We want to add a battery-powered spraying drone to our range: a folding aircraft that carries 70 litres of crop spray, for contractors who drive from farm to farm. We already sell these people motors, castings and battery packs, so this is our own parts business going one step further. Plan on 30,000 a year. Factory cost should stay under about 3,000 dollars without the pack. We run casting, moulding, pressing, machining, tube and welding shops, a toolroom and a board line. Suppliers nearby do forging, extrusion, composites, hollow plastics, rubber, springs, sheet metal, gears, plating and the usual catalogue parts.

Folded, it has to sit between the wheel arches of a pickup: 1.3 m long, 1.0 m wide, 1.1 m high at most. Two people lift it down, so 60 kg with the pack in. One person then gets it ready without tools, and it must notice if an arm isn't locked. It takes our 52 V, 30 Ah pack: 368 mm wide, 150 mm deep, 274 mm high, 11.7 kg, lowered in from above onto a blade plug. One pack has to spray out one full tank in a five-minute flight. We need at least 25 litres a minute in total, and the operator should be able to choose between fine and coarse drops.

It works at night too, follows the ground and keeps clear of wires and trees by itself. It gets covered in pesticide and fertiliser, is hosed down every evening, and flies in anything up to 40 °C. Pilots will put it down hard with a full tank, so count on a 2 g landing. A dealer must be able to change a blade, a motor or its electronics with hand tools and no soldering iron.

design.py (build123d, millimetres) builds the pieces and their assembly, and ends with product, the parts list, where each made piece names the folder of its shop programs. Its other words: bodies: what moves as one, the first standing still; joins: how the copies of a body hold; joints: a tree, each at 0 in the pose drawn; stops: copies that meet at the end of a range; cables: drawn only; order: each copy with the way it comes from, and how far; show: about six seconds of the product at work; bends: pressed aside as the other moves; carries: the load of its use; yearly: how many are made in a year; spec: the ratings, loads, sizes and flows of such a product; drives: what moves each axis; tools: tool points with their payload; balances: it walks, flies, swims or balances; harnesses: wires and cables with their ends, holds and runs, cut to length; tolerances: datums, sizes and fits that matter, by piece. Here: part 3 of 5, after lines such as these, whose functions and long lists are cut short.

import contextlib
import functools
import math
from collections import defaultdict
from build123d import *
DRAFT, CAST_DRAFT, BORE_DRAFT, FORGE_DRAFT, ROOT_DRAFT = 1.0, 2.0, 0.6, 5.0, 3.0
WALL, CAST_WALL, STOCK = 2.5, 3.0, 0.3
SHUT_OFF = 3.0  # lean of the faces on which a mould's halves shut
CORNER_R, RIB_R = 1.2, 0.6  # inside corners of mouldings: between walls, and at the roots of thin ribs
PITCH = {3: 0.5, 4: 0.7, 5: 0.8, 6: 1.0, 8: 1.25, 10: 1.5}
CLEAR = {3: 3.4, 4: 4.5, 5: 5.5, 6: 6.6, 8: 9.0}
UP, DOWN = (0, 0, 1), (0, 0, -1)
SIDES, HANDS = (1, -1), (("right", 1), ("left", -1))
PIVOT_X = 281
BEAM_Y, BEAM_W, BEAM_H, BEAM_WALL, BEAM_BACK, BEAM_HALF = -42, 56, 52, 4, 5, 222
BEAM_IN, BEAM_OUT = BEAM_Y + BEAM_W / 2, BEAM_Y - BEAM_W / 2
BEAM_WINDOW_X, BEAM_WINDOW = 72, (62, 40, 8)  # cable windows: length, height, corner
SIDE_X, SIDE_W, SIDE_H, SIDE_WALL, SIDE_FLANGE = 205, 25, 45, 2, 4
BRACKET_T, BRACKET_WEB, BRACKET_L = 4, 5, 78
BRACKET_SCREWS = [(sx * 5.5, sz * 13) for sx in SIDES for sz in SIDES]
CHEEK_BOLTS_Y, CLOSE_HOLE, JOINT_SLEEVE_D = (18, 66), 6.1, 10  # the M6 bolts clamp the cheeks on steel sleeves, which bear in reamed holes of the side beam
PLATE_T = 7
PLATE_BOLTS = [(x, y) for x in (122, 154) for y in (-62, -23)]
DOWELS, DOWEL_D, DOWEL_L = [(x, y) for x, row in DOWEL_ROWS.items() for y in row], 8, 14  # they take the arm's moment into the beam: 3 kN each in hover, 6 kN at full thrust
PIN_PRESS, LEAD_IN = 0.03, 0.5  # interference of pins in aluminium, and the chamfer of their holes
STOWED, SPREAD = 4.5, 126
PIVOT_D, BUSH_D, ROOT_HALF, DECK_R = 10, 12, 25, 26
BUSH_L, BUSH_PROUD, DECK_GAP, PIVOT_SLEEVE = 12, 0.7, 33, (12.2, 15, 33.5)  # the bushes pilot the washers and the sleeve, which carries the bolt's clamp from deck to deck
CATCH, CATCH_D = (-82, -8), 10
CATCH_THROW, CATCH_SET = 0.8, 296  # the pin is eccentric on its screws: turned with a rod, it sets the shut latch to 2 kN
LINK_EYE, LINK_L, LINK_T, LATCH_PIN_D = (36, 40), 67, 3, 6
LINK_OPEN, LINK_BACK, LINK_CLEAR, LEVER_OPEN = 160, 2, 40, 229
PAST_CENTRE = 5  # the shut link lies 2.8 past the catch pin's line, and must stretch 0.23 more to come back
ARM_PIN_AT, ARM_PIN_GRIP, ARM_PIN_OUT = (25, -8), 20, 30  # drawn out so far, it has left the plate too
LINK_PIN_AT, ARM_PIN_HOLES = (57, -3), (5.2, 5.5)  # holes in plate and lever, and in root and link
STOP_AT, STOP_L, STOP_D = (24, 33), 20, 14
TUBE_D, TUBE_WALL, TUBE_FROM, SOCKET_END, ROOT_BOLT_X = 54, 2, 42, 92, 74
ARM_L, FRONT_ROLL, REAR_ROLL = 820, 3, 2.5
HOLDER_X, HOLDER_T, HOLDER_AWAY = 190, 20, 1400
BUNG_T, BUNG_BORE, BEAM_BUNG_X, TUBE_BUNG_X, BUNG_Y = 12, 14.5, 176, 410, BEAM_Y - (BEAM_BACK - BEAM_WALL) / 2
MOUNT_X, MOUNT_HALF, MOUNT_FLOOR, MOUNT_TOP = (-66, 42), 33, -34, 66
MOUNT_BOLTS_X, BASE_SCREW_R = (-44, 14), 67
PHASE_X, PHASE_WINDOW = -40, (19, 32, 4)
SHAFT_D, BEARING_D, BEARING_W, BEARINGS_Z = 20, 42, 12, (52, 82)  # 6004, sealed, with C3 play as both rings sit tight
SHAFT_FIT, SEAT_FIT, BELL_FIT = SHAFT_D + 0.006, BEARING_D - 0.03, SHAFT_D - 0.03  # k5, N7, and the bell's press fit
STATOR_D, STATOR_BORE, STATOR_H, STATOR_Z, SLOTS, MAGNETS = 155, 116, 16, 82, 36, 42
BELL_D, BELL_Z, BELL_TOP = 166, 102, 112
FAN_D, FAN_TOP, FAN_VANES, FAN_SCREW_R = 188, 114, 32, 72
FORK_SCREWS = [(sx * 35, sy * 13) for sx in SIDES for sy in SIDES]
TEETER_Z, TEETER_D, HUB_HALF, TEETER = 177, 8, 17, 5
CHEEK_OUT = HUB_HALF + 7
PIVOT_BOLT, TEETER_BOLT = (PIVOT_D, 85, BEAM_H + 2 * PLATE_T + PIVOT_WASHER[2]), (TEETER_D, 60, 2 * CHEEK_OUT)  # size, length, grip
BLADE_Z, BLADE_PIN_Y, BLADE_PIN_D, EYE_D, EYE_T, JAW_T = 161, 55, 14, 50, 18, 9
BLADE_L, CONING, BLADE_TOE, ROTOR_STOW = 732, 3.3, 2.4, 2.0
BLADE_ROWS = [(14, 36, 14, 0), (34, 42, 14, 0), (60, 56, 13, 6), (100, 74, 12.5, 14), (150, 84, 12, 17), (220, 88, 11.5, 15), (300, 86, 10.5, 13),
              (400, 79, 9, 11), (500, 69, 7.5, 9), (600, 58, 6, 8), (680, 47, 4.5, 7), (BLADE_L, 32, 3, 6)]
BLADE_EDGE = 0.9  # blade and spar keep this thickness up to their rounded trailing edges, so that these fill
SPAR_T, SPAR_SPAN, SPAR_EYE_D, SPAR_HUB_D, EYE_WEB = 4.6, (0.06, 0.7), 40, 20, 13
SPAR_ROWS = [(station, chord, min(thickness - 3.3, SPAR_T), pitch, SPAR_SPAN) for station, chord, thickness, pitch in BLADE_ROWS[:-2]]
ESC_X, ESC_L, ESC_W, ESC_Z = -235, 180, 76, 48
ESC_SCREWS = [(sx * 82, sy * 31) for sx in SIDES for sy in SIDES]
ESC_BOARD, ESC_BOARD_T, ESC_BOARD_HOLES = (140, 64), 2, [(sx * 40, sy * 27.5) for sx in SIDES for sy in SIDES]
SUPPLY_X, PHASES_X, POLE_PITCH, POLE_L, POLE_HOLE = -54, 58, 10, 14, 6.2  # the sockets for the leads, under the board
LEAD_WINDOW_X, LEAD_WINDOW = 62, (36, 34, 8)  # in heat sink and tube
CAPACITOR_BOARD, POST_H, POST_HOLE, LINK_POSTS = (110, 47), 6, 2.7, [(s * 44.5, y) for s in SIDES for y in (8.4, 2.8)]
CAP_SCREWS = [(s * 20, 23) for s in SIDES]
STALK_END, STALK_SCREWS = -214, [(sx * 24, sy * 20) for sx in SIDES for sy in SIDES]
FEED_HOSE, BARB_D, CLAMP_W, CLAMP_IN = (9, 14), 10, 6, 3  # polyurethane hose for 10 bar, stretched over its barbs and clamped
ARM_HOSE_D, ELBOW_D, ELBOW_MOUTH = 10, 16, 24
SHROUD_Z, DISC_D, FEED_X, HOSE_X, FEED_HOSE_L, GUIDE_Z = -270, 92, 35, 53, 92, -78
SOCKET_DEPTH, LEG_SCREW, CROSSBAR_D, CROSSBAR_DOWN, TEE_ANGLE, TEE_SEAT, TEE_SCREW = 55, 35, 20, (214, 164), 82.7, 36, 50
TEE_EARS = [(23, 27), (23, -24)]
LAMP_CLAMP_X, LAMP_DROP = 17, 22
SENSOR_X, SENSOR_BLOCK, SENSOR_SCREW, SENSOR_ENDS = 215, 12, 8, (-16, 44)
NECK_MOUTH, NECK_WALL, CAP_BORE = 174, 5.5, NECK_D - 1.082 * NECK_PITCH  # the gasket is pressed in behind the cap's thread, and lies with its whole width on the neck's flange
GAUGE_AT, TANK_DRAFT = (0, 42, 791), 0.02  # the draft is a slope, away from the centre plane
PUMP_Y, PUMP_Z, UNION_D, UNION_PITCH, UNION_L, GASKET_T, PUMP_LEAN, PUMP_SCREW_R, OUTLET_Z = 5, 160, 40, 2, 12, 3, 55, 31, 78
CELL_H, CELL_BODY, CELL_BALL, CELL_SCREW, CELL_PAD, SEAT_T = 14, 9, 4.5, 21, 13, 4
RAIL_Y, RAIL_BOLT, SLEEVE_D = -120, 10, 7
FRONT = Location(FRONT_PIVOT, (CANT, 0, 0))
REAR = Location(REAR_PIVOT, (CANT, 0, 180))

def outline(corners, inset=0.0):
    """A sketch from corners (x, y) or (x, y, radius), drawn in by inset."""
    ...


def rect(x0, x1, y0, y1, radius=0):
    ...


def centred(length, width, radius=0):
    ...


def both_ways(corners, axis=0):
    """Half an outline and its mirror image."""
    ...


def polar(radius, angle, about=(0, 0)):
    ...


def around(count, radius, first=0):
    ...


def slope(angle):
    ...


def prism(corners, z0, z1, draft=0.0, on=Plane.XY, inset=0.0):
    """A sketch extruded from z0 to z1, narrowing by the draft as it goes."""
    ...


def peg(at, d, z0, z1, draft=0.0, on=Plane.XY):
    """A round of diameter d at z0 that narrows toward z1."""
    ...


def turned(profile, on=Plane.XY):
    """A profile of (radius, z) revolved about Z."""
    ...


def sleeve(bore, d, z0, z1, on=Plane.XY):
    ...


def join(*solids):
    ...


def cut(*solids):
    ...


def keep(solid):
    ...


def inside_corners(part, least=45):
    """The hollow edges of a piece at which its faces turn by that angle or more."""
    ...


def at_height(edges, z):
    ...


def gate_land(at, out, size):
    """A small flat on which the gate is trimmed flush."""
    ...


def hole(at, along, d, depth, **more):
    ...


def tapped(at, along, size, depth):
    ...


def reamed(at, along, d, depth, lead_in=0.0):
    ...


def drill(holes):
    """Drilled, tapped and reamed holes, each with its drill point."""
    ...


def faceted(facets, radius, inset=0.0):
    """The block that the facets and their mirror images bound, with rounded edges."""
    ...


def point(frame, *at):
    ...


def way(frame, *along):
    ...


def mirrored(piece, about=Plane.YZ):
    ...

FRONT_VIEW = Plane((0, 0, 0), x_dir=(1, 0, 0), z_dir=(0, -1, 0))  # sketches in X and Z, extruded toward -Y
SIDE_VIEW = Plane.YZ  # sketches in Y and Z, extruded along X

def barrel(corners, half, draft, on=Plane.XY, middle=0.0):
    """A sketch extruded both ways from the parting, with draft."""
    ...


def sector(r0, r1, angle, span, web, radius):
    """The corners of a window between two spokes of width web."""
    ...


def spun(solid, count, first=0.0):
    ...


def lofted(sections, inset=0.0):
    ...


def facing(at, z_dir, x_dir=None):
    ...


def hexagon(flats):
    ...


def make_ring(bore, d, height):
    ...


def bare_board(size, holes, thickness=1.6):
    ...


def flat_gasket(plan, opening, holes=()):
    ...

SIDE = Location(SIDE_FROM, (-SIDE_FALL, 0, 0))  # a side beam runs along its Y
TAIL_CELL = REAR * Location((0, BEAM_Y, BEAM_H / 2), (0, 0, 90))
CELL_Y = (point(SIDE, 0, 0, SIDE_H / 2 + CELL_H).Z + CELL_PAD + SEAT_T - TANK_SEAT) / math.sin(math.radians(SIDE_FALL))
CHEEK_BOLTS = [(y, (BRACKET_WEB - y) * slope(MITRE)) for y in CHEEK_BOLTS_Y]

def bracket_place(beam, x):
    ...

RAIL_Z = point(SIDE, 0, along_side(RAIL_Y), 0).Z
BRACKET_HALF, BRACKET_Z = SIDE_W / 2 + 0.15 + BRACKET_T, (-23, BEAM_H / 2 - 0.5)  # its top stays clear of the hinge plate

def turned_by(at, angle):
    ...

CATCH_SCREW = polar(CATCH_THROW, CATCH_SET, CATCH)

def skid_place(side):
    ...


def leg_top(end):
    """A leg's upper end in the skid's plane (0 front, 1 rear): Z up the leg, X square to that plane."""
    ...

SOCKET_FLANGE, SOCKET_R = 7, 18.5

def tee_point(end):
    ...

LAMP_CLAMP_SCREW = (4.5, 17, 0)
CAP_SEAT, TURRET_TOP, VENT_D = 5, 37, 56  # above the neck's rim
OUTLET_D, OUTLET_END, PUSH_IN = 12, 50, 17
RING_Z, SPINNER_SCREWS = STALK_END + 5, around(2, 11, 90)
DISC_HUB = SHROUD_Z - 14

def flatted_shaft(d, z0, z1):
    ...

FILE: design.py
def make_spray_disc():
    with BuildPart() as disc:
        join(turned([(0, DISC_HUB), (DISC_D / 2, DISC_HUB), (DISC_D / 2 - 0.05, DISC_HUB + 2), (6, DISC_HUB + 2.5, 1), (5.6, DISC_HUB + 8), (0, DISC_HUB + 8)]))
        join(*spun(prism([(20, -0.6), (33, -0.6), (45, 2.4), (44.8, 3.6), (33, 0.7), (20, 0.7)], DISC_HUB + 1, DISC_HUB + 8, DRAFT), 24))
        cut(flatted_shaft(6.05, DISC_HUB + 3, DISC_HUB + 8), peg((0, 0), CLEAR[3], DISC_HUB, DISC_HUB + 3))
    return disc.part


def make_atomizer_motor():
    with BuildPart() as motor:
        join(turned([(3.05, SHROUD_Z + 3), (16, SHROUD_Z + 3), (16, SHROUD_Z + 52, 2), (0, SHROUD_Z + 52), (0, SHROUD_Z + 45), (3.05, SHROUD_Z + 45)]))
        cut(*[peg(at, 3, SHROUD_Z + 3, SHROUD_Z + 10) for at in SPINNER_SCREWS])
    return motor.part


def make_atomizer_rotor():
    with BuildPart() as rotor:
        join(peg((0, 0), 6, DISC_HUB + 8, SHROUD_Z + 44.9), flatted_shaft(6, DISC_HUB + 3, DISC_HUB + 8))
        cut(peg((0, 0), 3, DISC_HUB + 3, DISC_HUB + 10))
    return rotor.part


VALVE_TOP = -14 - FEED_HOSE_L
VALVE_FOOT = SHROUD_Z + 13 + FEED_HOSE_L


def make_hose_elbow():
    """Shut in between the motor mount and its end cap. The arm's hose is drawn out through the mount, pushed into the collet, and goes back with the elbow."""
    with BuildPart() as elbow:
        join(peg((0, 0), ELBOW_D, ELBOW_MOUTH, MOUNT_X[1], on=SIDE_VIEW))
        join(prism(rect(MOUNT_X[1] - 0.95, HOSE_X + 8, -ELBOW_D / 2 - 0.1, ELBOW_D / 2 + 0.1, 1), -14, 9), peg((HOSE_X, 0), BARB_D, -14, -28))
        cut(peg((0, 0), 7.5, ELBOW_MOUTH, HOSE_X, on=SIDE_VIEW), peg((0, 0), ARM_HOSE_D, ELBOW_MOUTH, ELBOW_MOUTH + PUSH_IN, on=SIDE_VIEW), peg((HOSE_X, 0), 7, -28, 4))
    return elbow.part


def make_hose_clamp():
    r = FEED_HOSE[1] / 2
    with BuildPart() as clamp:
        join(peg((0, 0), 2 * r + 1.2, 0, CLAMP_W), prism(rect(0, r + 3, -2, 2, 1), 0, CLAMP_W))
        cut(peg((0, 0), 2 * r, 0, CLAMP_W), prism(rect(r + 0.6, r + 2.4, -1.4, 1.4, 0.5), 0, CLAMP_W))
    return clamp.part


def make_drip_valve():
    middle = (VALVE_TOP + VALVE_FOOT) / 2
    with BuildPart() as valve:
        join(peg((HOSE_X, 0), BARB_D, VALVE_TOP, VALVE_TOP + 14), prism([(HOSE_X + x, y) for x, y in around(8, 10)], VALVE_TOP, middle))
        join(peg((FEED_X, 0), BARB_D, VALVE_FOOT, VALVE_FOOT - 14), prism([(FEED_X + x, y) for x, y in around(8, 10)], VALVE_FOOT, middle))
        join(peg((44, middle), 36, -13, 13, on=FRONT_VIEW), peg((44, middle), 18, 13, 24, on=FRONT_VIEW))
        cut(peg((HOSE_X, 0), 7, VALVE_TOP + 14, middle), peg((FEED_X, 0), 7, VALVE_FOOT - 14, middle), peg((44, middle), 28, -5, 5, on=FRONT_VIEW))
    return valve.part


# ---------------------------------------------------------------- arm and latch

CATCH_ON_ARM = Vector(*turned_by(CATCH, -SPREAD)) - Vector(*LINK_EYE)  # from the link's eye, with the arm spread
LINK_SHUT = math.degrees(math.atan2(CATCH_ON_ARM.Y, CATCH_ON_ARM.X)) + PAST_CENTRE
THROAT = CATCH_ON_ARM - Vector(*polar(LINK_L, LINK_SHUT))
DECK_HALF = STOP_AT[1] - STOP_D / 2 + BEAM_H / 2 * slope(ROOT_DRAFT)
SOCKET_OD, LUG_HALF, ROOT_BOSS = TUBE_D + 8, 8, 33
ROOT_GATE = (41.3, -ROOT_BOSS, 0), (0, -1, 0), (5.2, 5.6)
ROOT_HOLES = ([reamed((0, 0, ROOT_HALF), DOWN, BUSH_D, 2 * ROOT_HALF + 3), reamed((*LINK_EYE, LUG_HALF), DOWN, LATCH_PIN_D - PIN_PRESS, 2 * LUG_HALF + 2)]
              + [tapped((ROOT_BOLT_X, s * ROOT_BOSS, 0), (0, -s, 0), 5, 9) for s in SIDES]
              + [hole((*turned_by(ARM_PIN_AT, -STOWED), s * ROOT_HALF), (0, 0, -s), ARM_PIN_HOLES[1], 10) for s in SIDES])


def lever_throw(link):
    """How far the lever has turned when, with the link at this angle, its jaw lies on the catch pin."""
    reach = CATCH_ON_ARM - Vector(*polar(LINK_L, link))
    return math.degrees(math.atan2(reach.Y, reach.X)) % 360 - link - LEVER_OPEN + LINK_OPEN


def root_cores():
    """The tube's socket, and the cable way between the decks with the link's slot."""
    with BuildPart() as tail:
        join(prism(centred(46, DECK_GAP - 0.8, 4), TUBE_FROM, 21, -DRAFT, SIDE_VIEW), prism(centred(62, DECK_GAP), 22, -70, -DRAFT, SIDE_VIEW))
        join(prism(rect(15, 60, -LINK_T / 2 - 0.15, LINK_T / 2 + 0.15), 52, -70, -BORE_DRAFT, SIDE_VIEW) - prism(rect(36, 60, 0, 32.2), -9, 9))
    return peg((0, 0), TUBE_D + 0.1, TUBE_FROM, 130, -BORE_DRAFT, SIDE_VIEW), tail.part


def make_arm_root(machined=True):
    with BuildPart() as root:
        join(*barrel([(-DECK_R, -DECK_HALF, DECK_R), (40, -DECK_HALF), (40, DECK_HALF), (-DECK_R, DECK_HALF, DECK_R)], ROOT_HALF, ROOT_DRAFT))
        join(*barrel([(28, 24), (28, 48, 7.9), (44, 48, 7.9), (51, 24)], LUG_HALF, CAST_DRAFT))
        join(turned([(0, 37), (31.8, 38.5), (31.8, 44), (SOCKET_OD / 2, 45), (SOCKET_OD / 2, SOCKET_END - 0.5), (TUBE_D / 2, SOCKET_END), (0, SOCKET_END)], SIDE_VIEW))
        join(gate_land(*ROOT_GATE), peg((ROOT_BOLT_X, 0), 12, -ROOT_BOSS, ROOT_BOSS, on=FRONT_VIEW) & turned([(0, -7), (ROOT_BOSS - 0.15, -7), (ROOT_BOSS, 0), (ROOT_BOSS - 0.15, 7), (0, 7)]).moved(Pos(X=ROOT_BOLT_X)))
        cut(*root_cores())
        if machined:
            drill(ROOT_HOLES)
    return root.part


LINK_BOW = -(CATCH_D / 2 + CATCH_ON_ARM.length * math.sin(math.radians(PAST_CENTRE)))  # the catch pin stops the link just past centre
HEEL = 270 - LINK_OPEN - LINK_BACK  # the heel meets the root before the lever can reach the loom
LINK_OUTLINE = [(3, 13, 4), (*polar(13.5, HEEL), 1.5), (*polar(6.2, HEEL), 1.5), (-7, 3.5, 5), (-7, -4.3, 6.9), (21, -22, 20), (42, -22, 20), (LINK_L + 7, -4.6, 6.9),
                (LINK_L + 7, 7, 6.9), (LINK_L - 8, 7, 8), (40, LINK_BOW, 8), (24, LINK_BOW, 8)]


def make_latch_link():
    with BuildPart() as link:
        with BuildSketch():
            add(outline(LINK_OUTLINE))
            with Locations((0, 0), (LINK_L, 0)):
                Circle(LATCH_PIN_D / 2 + 0.1, mode=Mode.SUBTRACT)
            with Locations(LINK_PIN_AT):
                Circle(ARM_PIN_HOLES[1] / 2, mode=Mode.SUBTRACT)
        extrude(amount=LINK_T / 2, both=True)
    return link.part


def lever_core():
    """The channel in which the link lies."""
    gap = LINK_T / 2 + 0.15
    return (prism(both_ways([(-14, gap), (9, gap), (14, 5), (40, 16), (70, 16)], 1), 12, -60, -BORE_DRAFT, FRONT_VIEW)
            & prism([(-40, -8), (46, -8), (47, -12), (100, -12), (100, 60), (-40, 60)], -30, 30))


LEVER_PIN_AT = turned_by((LINK_PIN_AT[0] - LINK_L, LINK_PIN_AT[1]), LINK_SHUT - math.degrees(math.atan2(THROAT.Y, THROAT.X)))  # over the link's hole when both are shut
LEVER_HOLES = [reamed((0, 0, LUG_HALF), DOWN, LATCH_PIN_D - PIN_PRESS, 2 * LUG_HALF + 2), hole((*LEVER_PIN_AT, LUG_HALF + 2), DOWN, ARM_PIN_HOLES[0], 2 * LUG_HALF + 4)]


def make_latch_lever(machined=True):
    """Its wide jaw, toward X, takes the catch pin; the hooked end is the handle."""
    throat, r = THROAT.length, CATCH_D / 2
    with BuildPart() as lever:
        join(*barrel([(47, -11, 4), (57, -8, 1), (57, -r - 1, 1), (throat + 4, -r), (throat - r, -r, r - 0.1), (throat - r, r, r - 0.1), (throat + 5, r + 0.3, 1.5), (throat + 5, 10, 1.5), (-4, 9, 8),
                      (-22, -7, 10), (-35, -13, 5), (-44, -11, 1.2), (-46, -15, 1.2), (-40, -18, 2), (-51, -25, 1.2), (-50, -28.5, 1), (-46.5, -28.5, 1), (-34, -21.5, 8), (-12, -11, 20)], 20, DRAFT))
        keep(prism(both_ways([(-60, 6), (-10, LUG_HALF), (12, LUG_HALF, 10), (39, 19, 10), (70, 19)], 1), -40, 40, on=FRONT_VIEW))
        cut(lever_core())
        if machined:
            drill(LEVER_HOLES)
    return lever.part


def make_arm_tube():
    """Roll-wrapped carbon tube, in the motor's frame, supplied with its slots and holes."""
    with BuildPart() as tube:
        join(sleeve(TUBE_D - 2 * TUBE_WALL, TUBE_D, TUBE_FROM - ARM_L, MOUNT_X[1] - 6, SIDE_VIEW))
        cut(*[prism(centred(*LEAD_WINDOW), 0, 40).moved(Pos(X=ESC_X + s * LEAD_WINDOW_X)) for s in SIDES], prism(rect(PHASE_X - 22, PHASE_X + 12, -17, 17, 8), 0, 40))
        cut(prism(rect(-32, 12, -10, 10, 8), 0, -40))
        cut(*[peg((x, 0), 5.2, -40, 40, on=FRONT_VIEW) for x in MOUNT_BOLTS_X])
        cut(prism(rect(ROOT_BOLT_X - ARM_L - 2.6, ROOT_BOLT_X - ARM_L + 2.6, -5, 5, 2.55), -40, 40, on=FRONT_VIEW))  # slots: the motor's angle is set left or right
    return tube.part


def make_arm_collar():
    """Ribbed bumper round the tube, nose toward X; the blade holder stands against it."""
    rim = both_ways([(58, 13, 6), (30, 37, 10), (-14, 37, 20), (-37, 14, 20)], 1)
    with BuildPart() as collar:
        join(prism(rim, 0, 20, DRAFT))
        cut(prism(rim, WALL, 21, -DRAFT, inset=WALL + 0.5))
        join(peg((0, 0), TUBE_D + 6, 0, 22, DRAFT))
        join(*[prism(rect(28, reach, -1, 1), 1, 18, BORE_DRAFT).rotate(Axis.Z, angle) for angle, reach in ((0, 56), (24, 51), (-24, 51), (50, 45), (-50, 45), (90, 35), (-90, 35))])
        fillet(inside_corners(collar.part), RIB_R)
        cut(peg((0, 0), TUBE_D + 0.1, 0, 22, -BORE_DRAFT))
    return collar.part


def make_blade_holder():
    """Stiff foam, X outward and Y up from the tube's axis."""
    half = HOLDER_T / 2
    with BuildPart() as holder:
        join(*barrel([(-39, 231, 16), (115, 229, 16), (83, 20, 14), (34, -38, 24), (-12, -40, 4), (-12, -18), (-18, 12), (-42, 44, 8)], half, DRAFT))
        for window in (rect(-27, 97, 184, 217, 8), rect(-25, 25, 135, 172, 7), [(40, 135, 7), (80, 135, 7), (86, 172, 7), (40, 172, 7)], rect(-25, 21, 90, 117, 7),
                       [(37, 117, 7), (77, 117, 7), (65, 44, 7), (50, 46, 7), (31, 75, 7)]):
            cut(*barrel(window, half, -DRAFT))
        cut(*[peg((0, 0), TUBE_D, 0, s * half, -DRAFT) for s in SIDES])
    return holder.part


# ---------------------------------------------------------------- speed controller

ESC_DECK = ESC_Z + 4
ESC_PLAN = centred(ESC_L, ESC_W, 7)


def guard_slots(side):
    return [prism([(x - 2, 14), (x + 2, 14), (x + 2, 32), (x + 6, 41), (x + 2, 41), (x - 2, 32)], side * 33, side * 70, -BORE_DRAFT, FRONT_VIEW) for x in range(-48, 49, 8)]


def make_controller_guard():
    """Slotted saddle round the heat sink's fins."""
    with BuildPart() as guard:
        join(prism(ESC_PLAN, ESC_Z, 8, DRAFT))
        cut(prism(ESC_PLAN, ESC_Z, 8, DRAFT, inset=WALL))
        cut(peg((0, 0), TUBE_D, -ESC_L, ESC_L, on=SIDE_VIEW))
        cut(*guard_slots(1), *guard_slots(-1))
    return guard.part


STRAP_HOLES = [tapped((s * ESC_SCREWS[0][1], 5, 0), (0, -1, 0), 4, 14) for s in SIDES]


def make_controller_strap(machined=True):
    with BuildPart() as strap:
        join(*barrel(both_ways([(36, 5, 1), (36, -7, 2), (30, -10, 3), (22, -23, 24), (9, -30.5, 24)]), 5, CAST_DRAFT))
        cut(*barrel([(-TUBE_D / 2, 20), (-TUBE_D / 2, -TUBE_D / 2, TUBE_D / 2 - 0.01), (TUBE_D / 2, -TUBE_D / 2, TUBE_D / 2 - 0.01), (TUBE_D / 2, 20)], 5, -DRAFT))
        if machined:
            drill(STRAP_HOLES)
    return strap.part


SINK_HOLES = [tapped((*at, ESC_DECK), DOWN, 3, 7) for at in ESC_BOARD_HOLES] + [hole((*at, ESC_DECK), DOWN, CLEAR[4], 5) for at in ESC_SCREWS]


def make_controller_sink(machined=True):
    """Its fins lie across the arm, so that the rotor's wash blows through them from slot to slot of the guard."""
    with BuildPart() as sink:
        join(prism(ESC_PLAN, ESC_DECK, ESC_Z, CAST_DRAFT))
        join(*[prism(rect(x - 1.3, x + 1.3, -33, 33), ESC_Z + 1, 29, 1.5) for x in (6.6 * k for k in range(-5, 6))])
        join(*[peg(at, 7.5, ESC_Z + 1, ESC_Z - 7, CAST_DRAFT) for at in ESC_BOARD_HOLES])
        cut(*[prism(centred(*LEAD_WINDOW), ESC_Z, ESC_DECK, 3).moved(Pos(X=s * LEAD_WINDOW_X)) for s in SIDES])
        if machined:
            drill(SINK_HOLES)
    return sink.part


def make_lead_boot():
    """Squeezed between heat sink and tube: it closes the leads' way from one to the other, and lines the tube's slot."""
    rim = centred(*LEAD_WINDOW)
    with BuildPart() as boot:
        join(prism(rim, ESC_Z + 0.3, 10, inset=-2.5))
        cut(peg((0, 0), TUBE_D - 0.6, -40, 40, on=SIDE_VIEW))
        join(prism(rim, ESC_Z + 3, 10))
        cut(peg((0, 0), TUBE_D - 2 * TUBE_WALL - 1, -40, 40, on=SIDE_VIEW), prism(rim, ESC_DECK, 0, inset=1.5))
    return boot.part


ESC_OPENING = centred(147, 67, 5)


def make_controller_gasket():
    return flat_gasket(ESC_PLAN, ESC_OPENING, [(at, CLEAR[4]) for at in ESC_SCREWS])


def poles(count, x=0):
    return [(x, POLE_PITCH * ((count - 1) / 2 - k)) for k in range(count)]

def make_lead_socket(count):
    """Sprung sleeves in an insulating block, for the round plugs on the leads."""
    with BuildPart() as socket:
        join(prism(centred(POLE_PITCH + 1, count * POLE_PITCH, 4), 0, -POLE_L), *[peg(at, POLE_HOLE - 0.2, 0, ESC_BOARD_T + 0.5) for at in poles(count)])
        cut(*[peg(at, 8, -2, -POLE_L) for at in poles(count)])
    return socket.part


def make_link_post():
    with BuildPart() as post:
        join(peg((0, 0), 4, 0, POST_H), peg((0, 0), POST_HOLE - 0.2, -ESC_BOARD_T + 0.2, POST_H + 3))
    return post.part


def make_capacitor_board():
    return bare_board(CAPACITOR_BOARD, [(at, POST_HOLE) for at in LINK_POSTS])


def make_thermal_pad():
    return bare_board((90, ESC_BOARD[1]), [(at, 3.4) for at in ESC_BOARD_HOLES], 0.5)


def make_controller_board():
    return bare_board(ESC_BOARD, [(at, 3.2) for at in ESC_BOARD_HOLES] + [(at, POST_HOLE) for at in LINK_POSTS] + [(at, POLE_HOLE) for at in poles(2, SUPPLY_X) + poles(3, PHASES_X)], ESC_BOARD_T)


def make_controller_lid():
    hood = [(centred(152, 72, 7), ESC_DECK), (centred(150, 69, 7), ESC_DECK + 15)]
    crown = rect(-68, 58, -26, 26, 6)
    with BuildPart() as lid:
        join(prism(ESC_PLAN, ESC_DECK, ESC_DECK + 3, DRAFT), lofted(hood + [(crown, ESC_DECK + 27)]))
        cut(lofted([hood[0], (hood[1][0], ESC_DECK + 14), (crown, ESC_DECK + 27 - WALL)], WALL - 0.3))
        fillet([edge for z in (3, 14, 27 - WALL) for edge in at_height(inside_corners(lid.part, 10), ESC_DECK + z)], CORNER_R)
        join(*[prism(rect(-62, 22, y - 0.8, y + 0.8), ESC_DECK + 26, ESC_DECK + 28.5, 5) for y in range(-20, 21, 5)])
        cut(*[peg(at, CLEAR[4], ESC_DECK, ESC_DECK + 3) for at in ESC_SCREWS])
    return lid.part


# ---------------------------------------------------------------- rotor motor

MOUNT_LEAN = MOUNT_TOP * slope(DRAFT)
END_WALL = Plane((MOUNT_X[1] - MOUNT_LEAN, 0, 0), x_dir=(0, 1, 0), z_dir=(1, 0, -slope(DRAFT)))
INBOARD_WALL = Plane((MOUNT_X[0] + MOUNT_LEAN, 0, 0), x_dir=(0, -1, 0), z_dir=(-1, 0, -slope(DRAFT)))
BASE_SCREWS, RIB_Y, MOUNT_EAR = around(4, BASE_SCREW_R, 45), MOUNT_HALF + 3, 6
MOUNT_HOLES = ([hole((*at, MOUNT_TOP), DOWN, CLEAR[5], MOUNT_EAR + 1) for at in BASE_SCREWS] + [tapped((*at, MOUNT_FLOOR), UP, 3, 6) for at in STALK_SCREWS]
               + [tapped((x, s * RIB_Y, 0), (0, -s, 0), 5, 10) for x in MOUNT_BOLTS_X for s in SIDES]
               + [tapped(END_WALL.from_local_coords(at), -END_WALL.z_dir, 3, 6) for at in CAP_SCREWS] + [hole((MOUNT_X[1], 0, 0), (-1, 0, 0), ELBOW_D + 0.25, 6)])


MOUNT_GATE = (60.4, 0, MOUNT_TOP - 1.4), (1, 0, 0), (18, 2.8)


def mount_bore():
    return peg((0, 0), TUBE_D + 0.1, MOUNT_X[0] + 6, -140, -BORE_DRAFT, SIDE_VIEW)


def make_motor_mount(machined=True):
    plan = [(MOUNT_X[0], -MOUNT_HALF), (MOUNT_X[1], -MOUNT_HALF, 6), (MOUNT_X[1], MOUNT_HALF, 6), (MOUNT_X[0], MOUNT_HALF)]
    funnel = lambda inset: turned([(0, 8), (29 - inset, 8), (38 - inset, 38, 30), (60 - 1.25 * inset, MOUNT_TOP - 3), (60.2 - 1.25 * inset, MOUNT_TOP), (0, MOUNT_TOP)])
    with BuildPart() as mount:
        join(prism(plan, MOUNT_TOP, MOUNT_FLOOR, DRAFT))
        fillet(mount.edges().group_by(Axis.Z)[0].sort_by(Axis.X)[1:], 3)
        join(funnel(0), peg((0, 0), TUBE_D + 8, MOUNT_X[0] + 3, MOUNT_X[0] - 34, DRAFT, SIDE_VIEW))
        join(*[prism(rect(x - 6, x + 6, -RIB_Y - 1.07, RIB_Y + 1.07, 2), MOUNT_TOP, -8, DRAFT) for x in MOUNT_BOLTS_X])
        join(*[lofted([(rect(x - 1, x + 1, -32.5, 32.5), 0), (rect(x - 2, x + 2, -48, 48), 60)]) for x in (-26, -10)])
        join(*spun(prism(rect(46, BASE_SCREW_R + 7, -8, 8, 6), MOUNT_TOP, MOUNT_TOP - MOUNT_EAR, CAST_DRAFT), 4, 45))
        join(gate_land(*MOUNT_GATE))
        cut(prism(plan, MOUNT_TOP, MOUNT_FLOOR + 4, DRAFT, inset=CAST_WALL), funnel(CAST_WALL))
        join(prism(rect(29, 32.5, -30, 30), MOUNT_FLOOR + 3, -8, DRAFT) - peg((0, 0), TUBE_D + 0.1, 20, 40, on=SIDE_VIEW))  # cradle for the tube's end
        cut(mount_bore(), peg((0, 0), 24, MOUNT_FLOOR + 4, MOUNT_FLOOR, -3))
        if machined:
            drill(MOUNT_HOLES)
    return mount.part


END_CAP = [((1, 0, 0.05), (31, 0, 0)), ((0, 1, 0.15), (0, 35, 0)), ((0, -1, 0.03), (0, -34, 0)), ((0.24, 0, 1), (0, 0, 25)), ((0.1, 0.5, 0.86), (0, 14, 25)), (DOWN, (0, 0, -20))]


def hose_notch():
    return prism([(-9, 0), (9, 0), (8, 20, 7), (-8, 20, 7)], 28, 36, on=FRONT_VIEW)


def make_arm_end_cap():
    with BuildPart() as cap:
        join(faceted(END_CAP, 3))
        cut(faceted(END_CAP, 3, 2).cut(*[peg(at, 9.5, 0, 26, -DRAFT) for at in CAP_SCREWS]))
        split(bisect_by=Plane.XY)
        cut(hose_notch(), *[peg(at, 6.2, WALL, 26, -DRAFT) for at in CAP_SCREWS], *[peg(at, CLEAR[3], 0, WALL) for at in CAP_SCREWS])
    return cap.part


BASE_WEB, SEAT_TOP, TAB_Z = MOUNT_TOP + 4, BEARINGS_Z[1] + BEARING_W, STATOR_Z + 5
SHOULDER_D, SHOULDER_Z = 38, (BEARINGS_Z[0] + BEARING_W, BEARINGS_Z[1])  # between the outer rings: the lower one takes the lift, the upper one a landing
BASE_GATE = (88.2, 0, BASE_WEB + 1.4), (1, 0, 0), (15, 2.8)
BASE_HOLES = [tapped((*at, MOUNT_TOP), UP, 5, 13) for at in BASE_SCREWS]


def make_motor_base(machined=True):
    """Bearing tube, stator seat and slotted guard ring."""
    stock = 0 if machined else STOCK
    seat, bore, (low, high) = STATOR_BORE / 2 - 0.03, SEAT_FIT / 2, SHOULDER_Z
    with BuildPart() as base:
        join(turned([(bore - stock, BEARINGS_Z[0]), (24.3, BEARINGS_Z[0]), (25, MOUNT_TOP, 1.5), (82, MOUNT_TOP), (88, BASE_WEB), (87.8, BASE_WEB + 4), (85.4, BASE_WEB + 4), (84.5, BASE_WEB),
                     (seat + 2, BASE_WEB, 1), (seat + 1.6, STATOR_Z), (seat + 2 * stock, STATOR_Z), (seat + stock, STATOR_Z + STATOR_H), (55.6, STATOR_Z + STATOR_H), (55, BASE_WEB, 1),
                     (25, BASE_WEB, 1.5), (24.3, SEAT_TOP), (bore - stock, SEAT_TOP), (bore - 2 * stock, high + stock), (SHOULDER_D / 2 + 0.3, high + stock),
                     (SHOULDER_D / 2, BASE_WEB), (SHOULDER_D / 2 + 0.2, low - stock), (bore - 2 * stock, low - stock)]))
        join(*spun(prism(rect(24, 56.5, -1.5, 1.5), BASE_WEB - 1, 90, DRAFT), 4, 45))
        cut(*spun(prism(sector(64, 81, 0, 22.5, 5, 2), BASE_WEB, MOUNT_TOP, -3), 16, 11.25))
        join(*[peg(at, 11, MOUNT_TOP, MOUNT_TOP + 10, CAST_DRAFT) for at in BASE_SCREWS], gate_land(*BASE_GATE))
        cut(*spun(prism(centred(*PHASE_WINDOW), BASE_WEB, MOUNT_TOP, -3).moved(Pos(X=PHASE_X)), 4), prism(rect(-62, -52, -12.05, 12.05), TAB_Z - 1, 110, -DRAFT))
        if machined:
            cut(*[peg((0, 0), BEARING_D + 1, z, z + s * 0.6, 45) for s, z in zip(SIDES, (BEARINGS_Z[0], SEAT_TOP))])
            drill(BASE_HOLES)
    return base.part


def make_stator():
    with BuildPart() as stator:
        tooth = [(63, -4.6), (75, -5.4), (75.2, -5.9), (STATOR_D / 2 - 0.25, -5.9), (STATOR_D / 2 - 0.25, 5.9), (75.2, 5.9), (75, 5.4), (63, 4.6)]
        join(prism([turned_by(at, 360 * k / SLOTS) for k in range(SLOTS) for at in tooth], STATOR_Z, STATOR_Z + STATOR_H))
        join(*spun(prism(rect(64, 74, -4.2, 4.2), STATOR_Z - 3, STATOR_Z + STATOR_H + 3), SLOTS))  # coil ends
        cut(peg((0, 0), STATOR_BORE, STATOR_Z, STATOR_Z + STATOR_H))
        join(prism(both_ways([(-61, 12), (PHASE_X - 8, 12), (PHASE_X - 5, 14), (PHASE_X + 5, 14)], 1), TAB_Z, TAB_Z + 6))  # terminal tab; it keys the stator in the seat's notch
    return stator.part


RING_BORE = BELL_D - 5


def make_magnet_ring():
    with BuildPart() as ring:
        join(sleeve(RING_BORE, BELL_D, BELL_Z - 25, BELL_Z))
        join(*spun(prism(rect(STATOR_D / 2 + 0.6, RING_BORE / 2 + 0.5, -4.8, 4.8), STATOR_Z, STATOR_Z + STATOR_H), MAGNETS))
    return ring.part


FAN_SCREWS, SHAFT_HEAD = around(4, FAN_SCREW_R, 0), (26, 3)
BELL_GATE = (BELL_D / 2 + 0.1, 0, BELL_Z + 1.4), (1, 0, 0), (9.5, 2.8)
BELL_HOLES = [tapped((*at, BELL_TOP), DOWN, 6, 14) for at in FORK_SCREWS] + [tapped((*at, BELL_TOP), DOWN, 3, 6) for at in FAN_SCREWS]


def make_motor_bell(machined=True):
    stock = 0 if machined else STOCK
    bore, recess, register = BELL_FIT / 2 - 2 * stock, SHAFT_HEAD[0] / 2 + 0.5, RING_BORE / 2 - 0.03 + stock
    with BuildPart() as bell:
        join(turned([(bore + stock, SEAT_TOP), (13.3, SEAT_TOP), (15, BELL_TOP - 4, 1), (42, BELL_TOP - 4, 1), (43, BELL_Z), (77, BELL_Z), (77.3, BELL_Z - 3), (register, BELL_Z - 3),
                     (register + stock / 3, BELL_Z), (BELL_D / 2, BELL_Z), (BELL_D / 2 - 0.2, BELL_Z + 4), (47, BELL_Z + 4, 1), (46, BELL_TOP), (recess + 0.2, BELL_TOP),
                     (recess, BELL_TOP - SHAFT_HEAD[1] + 1), (bore, BELL_TOP - SHAFT_HEAD[1] + 1)]))
        join(*[peg(at, 11.5, BELL_TOP - 2, BELL_Z, CAST_DRAFT) for at in FORK_SCREWS], *[peg(at, 7.5, BELL_Z + 2, BELL_TOP, CAST_DRAFT) for at in FAN_SCREWS], gate_land(*BELL_GATE))
        cut(*spun(prism(sector(52, 74, 22.5, 45, 12, 3), BELL_Z, BELL_Z + 4, -3), 8))
        if machined:
            drill(BELL_HOLES)
    return bell.part


SHAFT_END, CLIP_GROOVE = BEARINGS_Z[0] - 5, (SHAFT_D - 1, 1.3)  # groove to DIN 471


def make_motor_shaft():
    """Its head stands 1 proud of the bell, as the pilot of the rotor fork."""
    r, head, top, groove = SHAFT_FIT / 2, SHAFT_HEAD[0] / 2, BELL_TOP + 1, BEARINGS_Z[0]
    with BuildPart() as shaft:
        join(turned([(0, SHAFT_END), (r - 1, SHAFT_END), (r, SHAFT_END + 1), (r, groove - CLIP_GROOVE[1]), (CLIP_GROOVE[0] / 2, groove - CLIP_GROOVE[1]), (CLIP_GROOVE[0] / 2, groove),
                     (r, groove), (r, top - SHAFT_HEAD[1]), (head, top - SHAFT_HEAD[1]), (head, top), (0, top)]))
    return shaft.part


FAN_PLATE_R = FAN_D / 2 - 2


def fan_cone():
    """The plate and the vanes end on this cone; the ring lies outside it."""
    return peg((0, 0), 2 * FAN_PLATE_R + 1, BELL_Z - 1, FAN_TOP, SHUT_OFF)


def make_fan_cover():
    vane = [(77, BELL_TOP + 0.5), (77.2, BELL_Z + 4.5), (85, BELL_Z + 4.5), (FAN_PLATE_R - 1, BELL_Z + 0.3), (FAN_PLATE_R + 1.5, BELL_Z + 0.3), (FAN_PLATE_R + 1.5, BELL_TOP + 0.5)]
    with BuildPart() as fan:
        join(peg((0, 0), FAN_D, BELL_TOP, FAN_TOP))
        join(*spun(prism(vane, -2, 2, on=FRONT_VIEW) & prism(rect(0, FAN_D, -0.9, 0.9), BELL_TOP + 1, BELL_Z, DRAFT), FAN_VANES, 180 / FAN_VANES))
        keep(fan_cone() + peg((0, 0), FAN_D, BELL_Z - 1, BELL_Z + 1.8))
        join(sleeve(2 * FAN_PLATE_R + 1.1, FAN_D + 2, BELL_Z, BELL_Z + 2))
        cut(prism(centred(87, 43, 7), BELL_TOP, FAN_TOP), *[peg(at, CLEAR[3], BELL_TOP, FAN_TOP) for at in FAN_SCREWS])
    return fan.part


# ---------------------------------------------------------------- rotor head

def blade_section(station, chord, thickness, pitch, span=(0, 1)):
    """Upper and lower skin at one station, each from the leading edge (+Y) to the trailing edge; span: the part of the chord that they cover."""
    rise = max(station - 34, 0) * slope(CONING)
    camber = 0.04 * chord * min(pitch / 6, 1)
    skins = []
    for side in SIDES:
        points = []
        for k in range(9):
            u = (1 - math.cos(math.pi * k / 8)) / 2
            v = span[0] + u * (span[1] - span[0])
            y = chord * (0.5 - v)
            half = thickness * math.sqrt(max(u * (1 - u), 0)) * (0.3 + 1.5 * (1 - u) ** 2)
            if 0 < k < 8:
                half = max(half, BLADE_EDGE / 2)
            points.append((station, y, rise + y * slope(pitch) + camber * (4 * v * (1 - v) - 0.5) + side * half))
        skins.append(Edge.make_spline([Vector(p) for p in points], parameters=list(range(9))))
    return skins


SPAR_GATE, BLADE_GATE = (((-d / 2 - 0.1, 0, 0), (-1, 0, 0), (3.4, 4.6)) for d in (SPAR_EYE_D, EYE_D - 2))


def blade_eye():
    with BuildPart() as eye:
        join(*[peg((0, 0), EYE_D - 2, 0, s * EYE_T / 2, DRAFT) for s in SIDES], gate_land(*BLADE_GATE))
    return eye.part


def blade_cores(side):
    """Pockets that core out the root from one face, down to its solid web."""
    return spun(prism(sector(12.2, 21.8, 0, 45, 2, 1), side * (EYE_T / 2 + 1), side * EYE_WEB / 2, DRAFT), 8)


def aerofoil(rows):
    return Solid.make_loft([Wire(blade_section(*row)) for row in rows], ruled=rows is SPAR_ROWS)


def spar_bosses(trimmed=True):
    """The spar's eye and hub, and the pips that centre it in the second mould."""
    middles = [(blade_section(*row)[0] @ 0.3 + blade_section(*row)[1] @ 0.3) / 2 for row in SPAR_ROWS[4:]]
    pip = prism(rect(-5, 5, -1.5, 1.5), 0, 8, DRAFT) + prism(rect(-5, 5, -1.5, 1.5), 0, -8, DRAFT)
    pips = [pip.moved(Pos((a + b) / 2)) for a, b in zip(middles[::2], middles[1::2])]
    if trimmed:
        pips = [pip & aerofoil(BLADE_ROWS) for pip in pips]
    return [turned(both_ways([(0, -EYE_T / 2), (SPAR_HUB_D / 2, -EYE_T / 2), (SPAR_HUB_D / 2 + 0.2, -2.5, CORNER_R), (SPAR_EYE_D / 2 - 0.1, -2.5), (SPAR_EYE_D / 2, 0)], 1)),
            gate_land(*SPAR_GATE), *pips]


BLADE_HOLES = [hole((0, 0, EYE_T / 2 + 1), DOWN, BLADE_PIN_D + 0.2, EYE_T + 3)]


@functools.cache
def make_blade_spar_ccw():
    with BuildPart() as spar:
        join(aerofoil(SPAR_ROWS), *spar_bosses())
        drill(BLADE_HOLES)
    return spar.part


def make_blade_spar_cw():
    return mirrored(make_blade_spar_ccw(), Plane.XZ)


@functools.cache
def make_blade_ccw():
    with BuildPart() as blade:
        join(aerofoil(BLADE_ROWS), blade_eye())
        cut(*blade_cores(1), *blade_cores(-1))
        cut(*spar_bosses(trimmed=False))
        cut(aerofoil(SPAR_ROWS))
    return blade.part


def make_blade_cw():
    return mirrored(make_blade_ccw(), Plane.XZ)


JAW_IN = EYE_T / 2 + 1  # a wear washer lies on each face of the blade's root
FORK_BASE, BUFFER_Y, TEETER_RIB = BELL_TOP + 6, 12, (10, HUB_HALF + 3, 12.5, 16.5)
FORK_HOLES = ([hole((*at, FORK_BASE), DOWN, CLEAR[6], 7) for at in FORK_SCREWS] + [tapped((0, s * BUFFER_Y, FORK_BASE), DOWN, 4, 8) for s in SIDES]
              + [reamed((CHEEK_OUT + 1, 0, TEETER_Z), (-1, 0, 0), TEETER_D, 2 * CHEEK_OUT + 4)])


def teeter_stop(sx, sy):
    """A rib inside a cheek; the lower clamp lies on its top at the end of the teeter, long before a blade can reach the arm."""
    x0, x1, y0, y1 = TEETER_RIB
    tilted = Plane(Location((0, 0, TEETER_Z), (-sy * TEETER, 0, 0)))
    return prism(rect(sx * x0, sx * x1, sy * y0, sy * y1, 1), FORK_BASE - 1, BLADE_Z - JAW_IN, DRAFT) - prism(centred(80, 80), BLADE_Z - JAW_IN - JAW_T - TEETER_Z, 0, on=tilted)


def make_rotor_fork(machined=True):
    lean = lambda z: (z - TEETER_Z) * slope(BORE_DRAFT)
    cheek = lambda s, extra: [(s * (HUB_HALF + 1.1 + lean(z)), z) for z in (TEETER_Z + 20, BELL_TOP + 1)] + [
        (s * (CHEEK_OUT - 0.1 - lean(z) + e), z) for z, e in ((BELL_TOP + 1, 2 * extra), (TEETER_Z + 20, extra))]
    arch = [(-18, BELL_TOP), (18, BELL_TOP), (15, TEETER_Z + 14, 12), (-15, TEETER_Z + 14, 12)]
    with BuildPart() as fork:
        join(*[prism(cheek(s, 2.5), -20, 20, on=FRONT_VIEW) for s in SIDES])
        keep(prism(arch, -40, 40, on=SIDE_VIEW))
        cut(prism(both_ways([(10.5, BELL_TOP), (12, TEETER_Z + 20)]), -40, 40, on=SIDE_VIEW).cut(*[prism(cheek(s, 0), -20, 20, on=FRONT_VIEW) for s in SIDES]))
        join(prism(centred(86, 42, 7), BELL_TOP, FORK_BASE, CAST_DRAFT), *[teeter_stop(sx, sy) for sx in SIDES for sy in SIDES])
        cut(peg((0, 0), SHAFT_HEAD[0] + 0.4, BELL_TOP, BELL_TOP + 1.2, 5))
        if machined:
            drill(FORK_HOLES)
    return fork.part


JAW_PLAN = both_ways([(EYE_D / 2, -BLADE_PIN_Y - EYE_D / 2, EYE_D / 2 - 0.1), (EYE_D / 2, -42, 20), (HUB_HALF, -22, 8), (HUB_HALF, 22, 8), (EYE_D / 2, 42, 20),
                      (EYE_D / 2, BLADE_PIN_Y + EYE_D / 2, EYE_D / 2 - 0.1)])
PIN_HEAD, PIN_KEY, PIN_KEY_FLOOR = (21, 2.5), 6, -2  # the key holds the pin against its lock nut


def pin_holes(side):
    return [reamed((0, s * BLADE_PIN_Y, BLADE_Z + side * (JAW_IN + JAW_T)), (0, 0, -side), BLADE_PIN_D + 0.05, JAW_T + 3) for s in SIDES]


def clamp_jaw(side):
    """A ribbed clamp plate, above or below the blades."""
    inner, outer = BLADE_Z + side * JAW_IN, BLADE_Z + side * (JAW_IN + JAW_T)
    with BuildPart() as jaw:
        join(prism(JAW_PLAN, inner, outer, FORGE_DRAFT))
        for s in SIDES:
            cut(*[p.moved(Location((0, s * BLADE_PIN_Y, 0))) for p in spun(prism(sector(13.5, 21.5, 0, 60, 2.5, 1.6), outer, outer - side * 3, 15), 6)])
            if side > 0:
                cut(*[prism([(t * 1.5, s * 15, 1.6), (t * 13, s * 15, 1.6), (t * 17.5, s * 36, 1.6), (t * 1.5, s * 30, 1.6)], outer, outer - side * 3, 15) for t in SIDES])
    return jaw.part


UPPER_CLAMP_HOLES = pin_holes(1) + [reamed((HUB_HALF, 0, TEETER_Z), (-1, 0, 0), TEETER_D + 2, 2 * HUB_HALF + 3)]


def make_upper_clamp(machined=True):
    top = BLADE_Z + JAW_IN + JAW_T
    with BuildPart() as clamp:
        join(peg((0, TEETER_Z), 24, -HUB_HALF, HUB_HALF, on=SIDE_VIEW))
        keep(prism(centred(2 * HUB_HALF, 60), BLADE_Z + JAW_IN, TEETER_Z + 15, FORGE_DRAFT))
        join(clamp_jaw(1), prism(centred(2 * HUB_HALF, 54, 6), BLADE_Z + JAW_IN, BLADE_Z - JAW_IN, FORGE_DRAFT))
        cut(*[peg((0, s * BLADE_PIN_Y), PIN_HEAD[0] + 0.4, top - 2, top, -10) for s in SIDES])
        cut(prism(centred(20, 40, 6), BLADE_Z - JAW_IN, BLADE_Z + 3, 8))
        if machined:
            drill(UPPER_CLAMP_HOLES)
    return clamp.part


def make_lower_clamp(machined=True):
    with BuildPart() as clamp:
        join(clamp_jaw(-1))
        if machined:
            drill(pin_holes(-1))
    return clamp.part


PIN_GRIP, PIN_L = 2 * (JAW_IN + JAW_T) - 4, 52
PIN_WASHER = (10.5, 20, 2)  # ISO 7089: it seats the lock nut across the pin's bore in the lower clamp


def pin_profile(tip_d):
    return [(0, -PIN_L), (tip_d / 2 - 0.6, -PIN_L), (tip_d / 2, 0.6 - PIN_L), (tip_d / 2, 1.5 - PIN_GRIP), (BLADE_PIN_D / 2, 3.5 - PIN_GRIP), (BLADE_PIN_D / 2, 0),
            (PIN_HEAD[0] / 2, 0), (PIN_HEAD[0] / 2, PIN_HEAD[1]), (0, PIN_HEAD[1])]


def make_blade_pin():
    with BuildPart() as pin:
        join(turned(pin_profile(10 - 0.65 * PITCH[10])), turned([(0, -PIN_L), (4, -PIN_L), (5, 1 - PIN_L), (5, -PIN_GRIP), (0, -PIN_GRIP)]))
        cut(prism(hexagon(PIN_KEY), PIN_HEAD[1], PIN_KEY_FLOOR))
    return pin.part


# ---------------------------------------------------------------- plain rings and pins

CATCH_HOLES = [tapped((CATCH_THROW, 0, s * BEAM_H / 2), (0, 0, -s), 5, 11) for s in SIDES] + [hole((CATCH_D / 2, 0, 0), (-1, 0, 0), 3, CATCH_D + 1)]


def make_catch_pin():
    with BuildPart() as pin:
        Cylinder(CATCH_D / 2, BEAM_H)
        drill(CATCH_HOLES)
    return pin.part


def make_joint_sleeve():
    with BuildPart() as bush:
        join(make_dowel(JOINT_SLEEVE_D + PIN_PRESS, SIDE_W))
        cut(peg((0, 0), CLOSE_HOLE, 0, SIDE_W))
    return bush.part


def make_pivot_bush():
    with BuildPart() as bush:
        join(make_dowel(BUSH_D, BUSH_L))
        cut(peg((0, 0), PIVOT_D + 0.03, 0, BUSH_L))
    return bush.part


def make_friction_washer():
    """It sits on the end of the pivot bush; its bevelled rim leads the arm into the fork."""
    with BuildPart() as washer:
        join(turned([(BUSH_D / 2, 0), (20, 0), (20, 0.3), (18, 1), (BUSH_D / 2, 1)]))
    return washer.part


def make_pivot_sleeve():
    return make_ring(*PIVOT_SLEEVE)


def make_bearing_spacer():
    return make_ring(SHAFT_D + 1, 25, BEARINGS_Z[1] - BEARINGS_Z[0] - BEARING_W)


def make_feed_hose():
    return make_ring(*FEED_HOSE, FEED_HOSE_L)


GASKETS = {"union": (30, UNION_D - 2.5, GASKET_T + 0.5), "cap": (NECK_MOUTH + 1, CAP_BORE + 0.6, CAP_SEAT + 1)}  # thicker than their gaps


def make_union_gasket():
    return make_ring(*GASKETS["union"])


def make_cap_gasket():
    return make_ring(*GASKETS["cap"])


BEAM_BUNG = (BEAM_W - BEAM_WALL - BEAM_BACK + 1, BEAM_H - 2 * BEAM_WALL + 1)


def make_beam_bung():
    """Seals the beam's end and holds the loom before the fold; like the tube's bung it is slit, and goes in with the loom."""
    return bare_board(BEAM_BUNG, [((0, 0), BUNG_BORE)], BUNG_T)


TUBE_BUNG = (BUNG_BORE, TUBE_D - 2 * TUBE_WALL + 1, BUNG_T)


def make_tube_bung():
    return make_ring(*TUBE_BUNG)


def make_window_grommet(window, wall):
    """Lines a cable window; its wide lip lies on the wall's face, its narrow one snaps behind it."""
    rim = centred(*window)
    with BuildPart() as grommet:
        join(prism(rim, 0, 1.5, inset=-2), prism(rim, 0, -wall), prism(rim, -wall, -wall - 1.2, 25, inset=-0.6))
        cut(prism(rim, 2, -wall - 2, inset=1.5))
    return grommet.part


def make_dowel(d, length):
    with BuildPart() as pin:
        Cylinder(d / 2, length, align=(Align.CENTER, Align.CENTER, Align.MIN))
        chamfer(pin.edges().filter_by(GeomType.CIRCLE), 0.4)
    return pin.part


# ---------------------------------------------------------------- where each copy lies, in the order of assembly

PLACES, BODIES = defaultdict(list), defaultdict(list)
JOINS, JOINTS, STOPS, DRIVES, BENDS, OPEN_GROUPS = [], [], [], [], [], [[]]
ARMS = {f"{end} {hand}": (beam, side * turn) for end, beam, turn in (("rear", REAR, -1), ("front", FRONT, 1)) for hand, side in HANDS}


def put(piece, at=Location(), body="frame", come=UP, travel=60, joined=(), together=False):
    """Places a copy, which comes from that way in its own frame; together: in the same step as the one before."""
    PLACES[piece].append(at)
    copy = f"{piece}-{len(PLACES[piece])}"
    BODIES[body].append(copy)
    JOINS.extend([copy, other, how] for other, how in joined)
    if together:
        OPEN_GROUPS[-1][-1]["put"].append(copy)
    else:
        OPEN_GROUPS[-1].append({"put": [copy], "from": way(at, *come), "travel": travel} if OPEN_GROUPS[-1] else {"put": [copy]})
    return copy


@contextlib.contextmanager
def built_aside(name, come=None, travel=0, path=None):
    OPEN_GROUPS.append([])
    yield
    steps = OPEN_GROUPS.pop()
    OPEN_GROUPS[-1] += [{"group": name, "steps": steps}, {"put": ["@" + name], **({"path": path} if path else {"from": come, "travel": travel})}]


def fasten(piece, frame, spots, out=UP, body="frame"):
    """Screws or nuts that bear on these points of a frame, heads toward out."""
    length = float(piece.rpartition("x")[2]) if "x" in piece.split()[-1] else {"Pivot bolt": PIVOT_BOLT[1], "Teeter bolt": TEETER_BOLT[1]}.get(piece, 12)
    return [put(piece, frame * facing(at, out), body, travel=length + 2, together=k > 0) for k, at in enumerate(spots)]


def bolt(screw, nut, frame, spots, out, grip, body="frame"):
    screws = fasten(screw, frame, spots, out, body)
    fasten(nut, frame, [Vector(at) - Vector(out) * grip for at in spots], -Vector(out), body)
    return screws


def level(spots, z):
    return [(*at, z) for at in spots]


def hinge(name, on, moves, frame, axis=UP, **more):
    JOINTS.append({"name": name, "type": "hinge", "on": on, "moves": moves, "at": frame.position, "axis": way(frame, *axis), **more})


def fork_place(arm):
    beam, hand = ARMS[arm]
    return beam * facing((hand * PIVOT_X, 0, 0), (0, 0, -hand), (0, 1, 0))


def arm_place(arm):
    beam, hand = ARMS[arm]
    return beam * Location((hand * PIVOT_X, 0, 0), (0, 0, 90 - hand * STOWED))


def motor_place(arm):
    beam, hand = ARMS[arm]
    return arm_place(arm) * Location((ARM_L, 0, 0), (hand * (FRONT_ROLL if beam is FRONT else REAR_ROLL), 0, 0))


def fit_cross_beam(name, beam):
    copy = put(name, beam)
    for s in SIDES:
        if beam is REAR:
            put("Beam grommet", beam * facing((s * BEAM_WINDOW_X, BEAM_IN, 0), (0, 1, 0), (1, 0, 0)), joined=[(copy, "snap")])
        at = bracket_place(beam, s * SIDE_X)
        put("Corner bracket", at, come=(0, 1, 0))
        fasten("Screw M5x10", at, [(x, BRACKET_WEB, z) for x, z in BRACKET_SCREWS], (0, 1, 0))


def fit_side_beam(side):
    copy = put("Side beam", SIDE * Pos(X=side * SIDE_X))
    for k, at in enumerate(point(bracket_place(beam, 0), 0, y, z) for beam in (FRONT, REAR) for y, z in CHEEK_BOLTS):
        put("Joint sleeve", facing(at + (side * (SIDE_X - SIDE_W / 2), 0, 0), (side, 0, 0)), joined=[(copy, "press")], together=k > 0)
    rail = facing((side * (SIDE_X - SIDE_W / 2), RAIL_Y, RAIL_Z), (-side, 0, 0), (0, -side, 0))
    put("Battery rail", rail)
    for s in SIDES:
        put("Crush sleeve", rail * Pos(0, s * RAIL_BOLT, -SIDE_W), come=DOWN)
        put("Washer M5", rail * Pos(0, s * RAIL_BOLT, -SIDE_W - 1), come=DOWN)
    bolt("Screw M5x40", "Lock nut M5", rail, [(0, s * RAIL_BOLT, 3) for s in SIDES], UP, SIDE_W + 4)


def fit_frame():
    fit_cross_beam("Front beam", FRONT)
    for hand, s in HANDS:
        with built_aside(f"{hand} side beam", way(SIDE, 0, 1, 0), 80):
            fit_side_beam(s)
    with built_aside("tail", way(SIDE, 0, 1, 0), 80):
        fit_cross_beam("Rear beam", REAR)
    for beam, hand in ARMS.values():
        at, out = bracket_place(beam, hand * SIDE_X), hand if beam is FRONT else -hand
        bolt("Screw M6x45", "Lock nut M6", at, [(out * BRACKET_HALF, y, z) for y, z in CHEEK_BOLTS], (out, 0, 0), 2 * BRACKET_HALF)
    for cell in [SIDE * Pos(s * SIDE_X, CELL_Y, SIDE_H / 2) for s in SIDES] + [TAIL_CELL]:
        put("Load cell", cell)
        side = round(cell.position.X / SIDE_X)
        put("Weighing pad", facing(point(cell, 0, 0, CELL_H), (-TANK_DRAFT * side, 0, 1), (side, 0, TANK_DRAFT) if side else (0, 1, 0)), together=True)
        fasten("Screw M4x8", cell, [(0, s * CELL_SCREW, 4) for s in SIDES])
    for arm, (beam, hand) in ARMS.items():
        fork = fork_place(arm)
        put("Beam bung", beam * facing((hand * (BEAM_BUNG_X - BUNG_T / 2), BUNG_Y, 0), (hand, 0, 0), (0, 1, 0)), joined=[("Front beam-1" if beam is FRONT else "Rear beam-1", "press")])
        plates = [put("Hinge plate a", fork)]
        put("Catch pin", fork * Location((*CATCH, 0), (0, 0, CATCH_SET)), come=DOWN)
        plates.append(put("Hinge plate b", fork, come=DOWN))
        for s, plate in zip(SIDES, plates):
            fasten("Button screw M5x16", fork, [(*CATCH_SCREW, s * (BEAM_H / 2 + PLATE_T))], (0, 0, s))
            for k, (x, y) in enumerate(DOWELS):
                put("Plate dowel", fork * facing((y, x - PIVOT_X, s * (BEAM_H / 2 + PLATE_T - DOWEL_L)), (0, 0, s)), joined=[(plate, "press")], together=k > 0)
        block = beam * facing((hand * SENSOR_X, BEAM_OUT - SENSOR_BLOCK / 2, 0), (hand, 0, 0), (0, -1, 0))
        with built_aside(f"{arm} lock switch", way(block, 1, 0, 0), 30):
            put("Sensor block", block)
            put("Lock sensor", block, come=DOWN)
            put("Sensor nut", block * Pos(Z=SENSOR_BLOCK / 2))
        fasten("Screw M3x16", block, [(SENSOR_BLOCK / 2, s * SENSOR_SCREW, 0) for s in SIDES], (1, 0, 0))


LAMP_BAR = Location((0, *tuple(tee_point(0))[1:]), (8, 0, 0))
LAMP = LAMP_BAR * Pos(Z=-LAMP_DROP)


def fit_landing_gear():
    def tee_place(end, side):
        leg = skid_place(side) * leg_top(end)
        up = way(leg, *UP)
        inward = (Vector(-side, 0, 0) + up * side * up.X).normalized()
        return facing(point(leg, 0, 0, -CROSSBAR_DOWN[end]), inward.cross(up), inward)

    def fit_skid(side, hand):
        skid = put("Skid", skid_place(side))
        for end, name in enumerate(("Front", "Rear")):
            leg, tee = skid_place(side) * leg_top(end), tee_place(end, side)
            put("Crossbar tee", tee, come=(0, 1, 0), travel=CROSSBAR_DOWN[end] + 40, joined=[(skid, "clamp")])
            bolt("Screw M4x14", "Lock nut M4", tee, level(TEE_EARS, -4 * side), (0, 0, -side), 8)
            put(f"{name} socket {hand}", leg)
            out = math.copysign(1, way(leg, 0, 1, 0).Y) * (2 * end - 1)
            bolt("Button screw M4x45", "Lock nut M4", leg, [(0, out * (SOCKET_R + 0.07), -LEG_SCREW)], (0, out, 0), 2 * SOCKET_R + 0.14)

    with built_aside("landing gear", DOWN, 250):
        fit_skid(1, "right")
        bars = [put(f"{name} crossbar", facing((0, *tuple(tee_point(end))[1:]), way(tee_place(end, 1), *UP), (1, 0, 0)), come=(-1, 0, 0)) for end, name in enumerate(("Front", "Rear"))]
        for s in SIDES:
            clamp = LAMP_BAR * facing((s * LAMP_CLAMP_X, 0, 0), (-1, 0, 0), (0, -1, 0))
            put("Lamp clamp", clamp, travel=260, joined=[(bars[0], "clamp")])
            bolt("Screw M3x14", "Lock nut M3", clamp, [LAMP_CLAMP_SCREW], (1, 0, 0), 2 * LAMP_CLAMP_SCREW[0])
        lamp = put("Floodlight", LAMP, come=DOWN)
        put("Floodlight lens", LAMP, joined=[(lamp, "glue")], together=True)
        for s in SIDES:
            fasten("Screw M3x14", LAMP, [(s * (LAMP_CLAMP_X + 4), 0, 0)], (s, 0, 0))
        with built_aside("left skid", (-1, 0, 0), 60):
            fit_skid(-1, "left")
        for end in (0, 1):
            for side in SIDES:
                bolt("Button screw M4x35", "Lock nut M4", tee_place(end, side), [(*polar(TEE_SCREW, 90 - TEE_ANGLE), -side * (CROSSBAR_D / 2 + 3))], (0, 0, -side), CROSSBAR_D + 6)
    for beam, hand in ARMS.values():
        bolt("Screw M6x80", "Lock nut M6", beam, [(hand * x, y, BEAM_H / 2 + PLATE_T) for x, y in PLATE_BOLTS], UP, BEAM_H + 2 * PLATE_T + SOCKET_FLANGE)
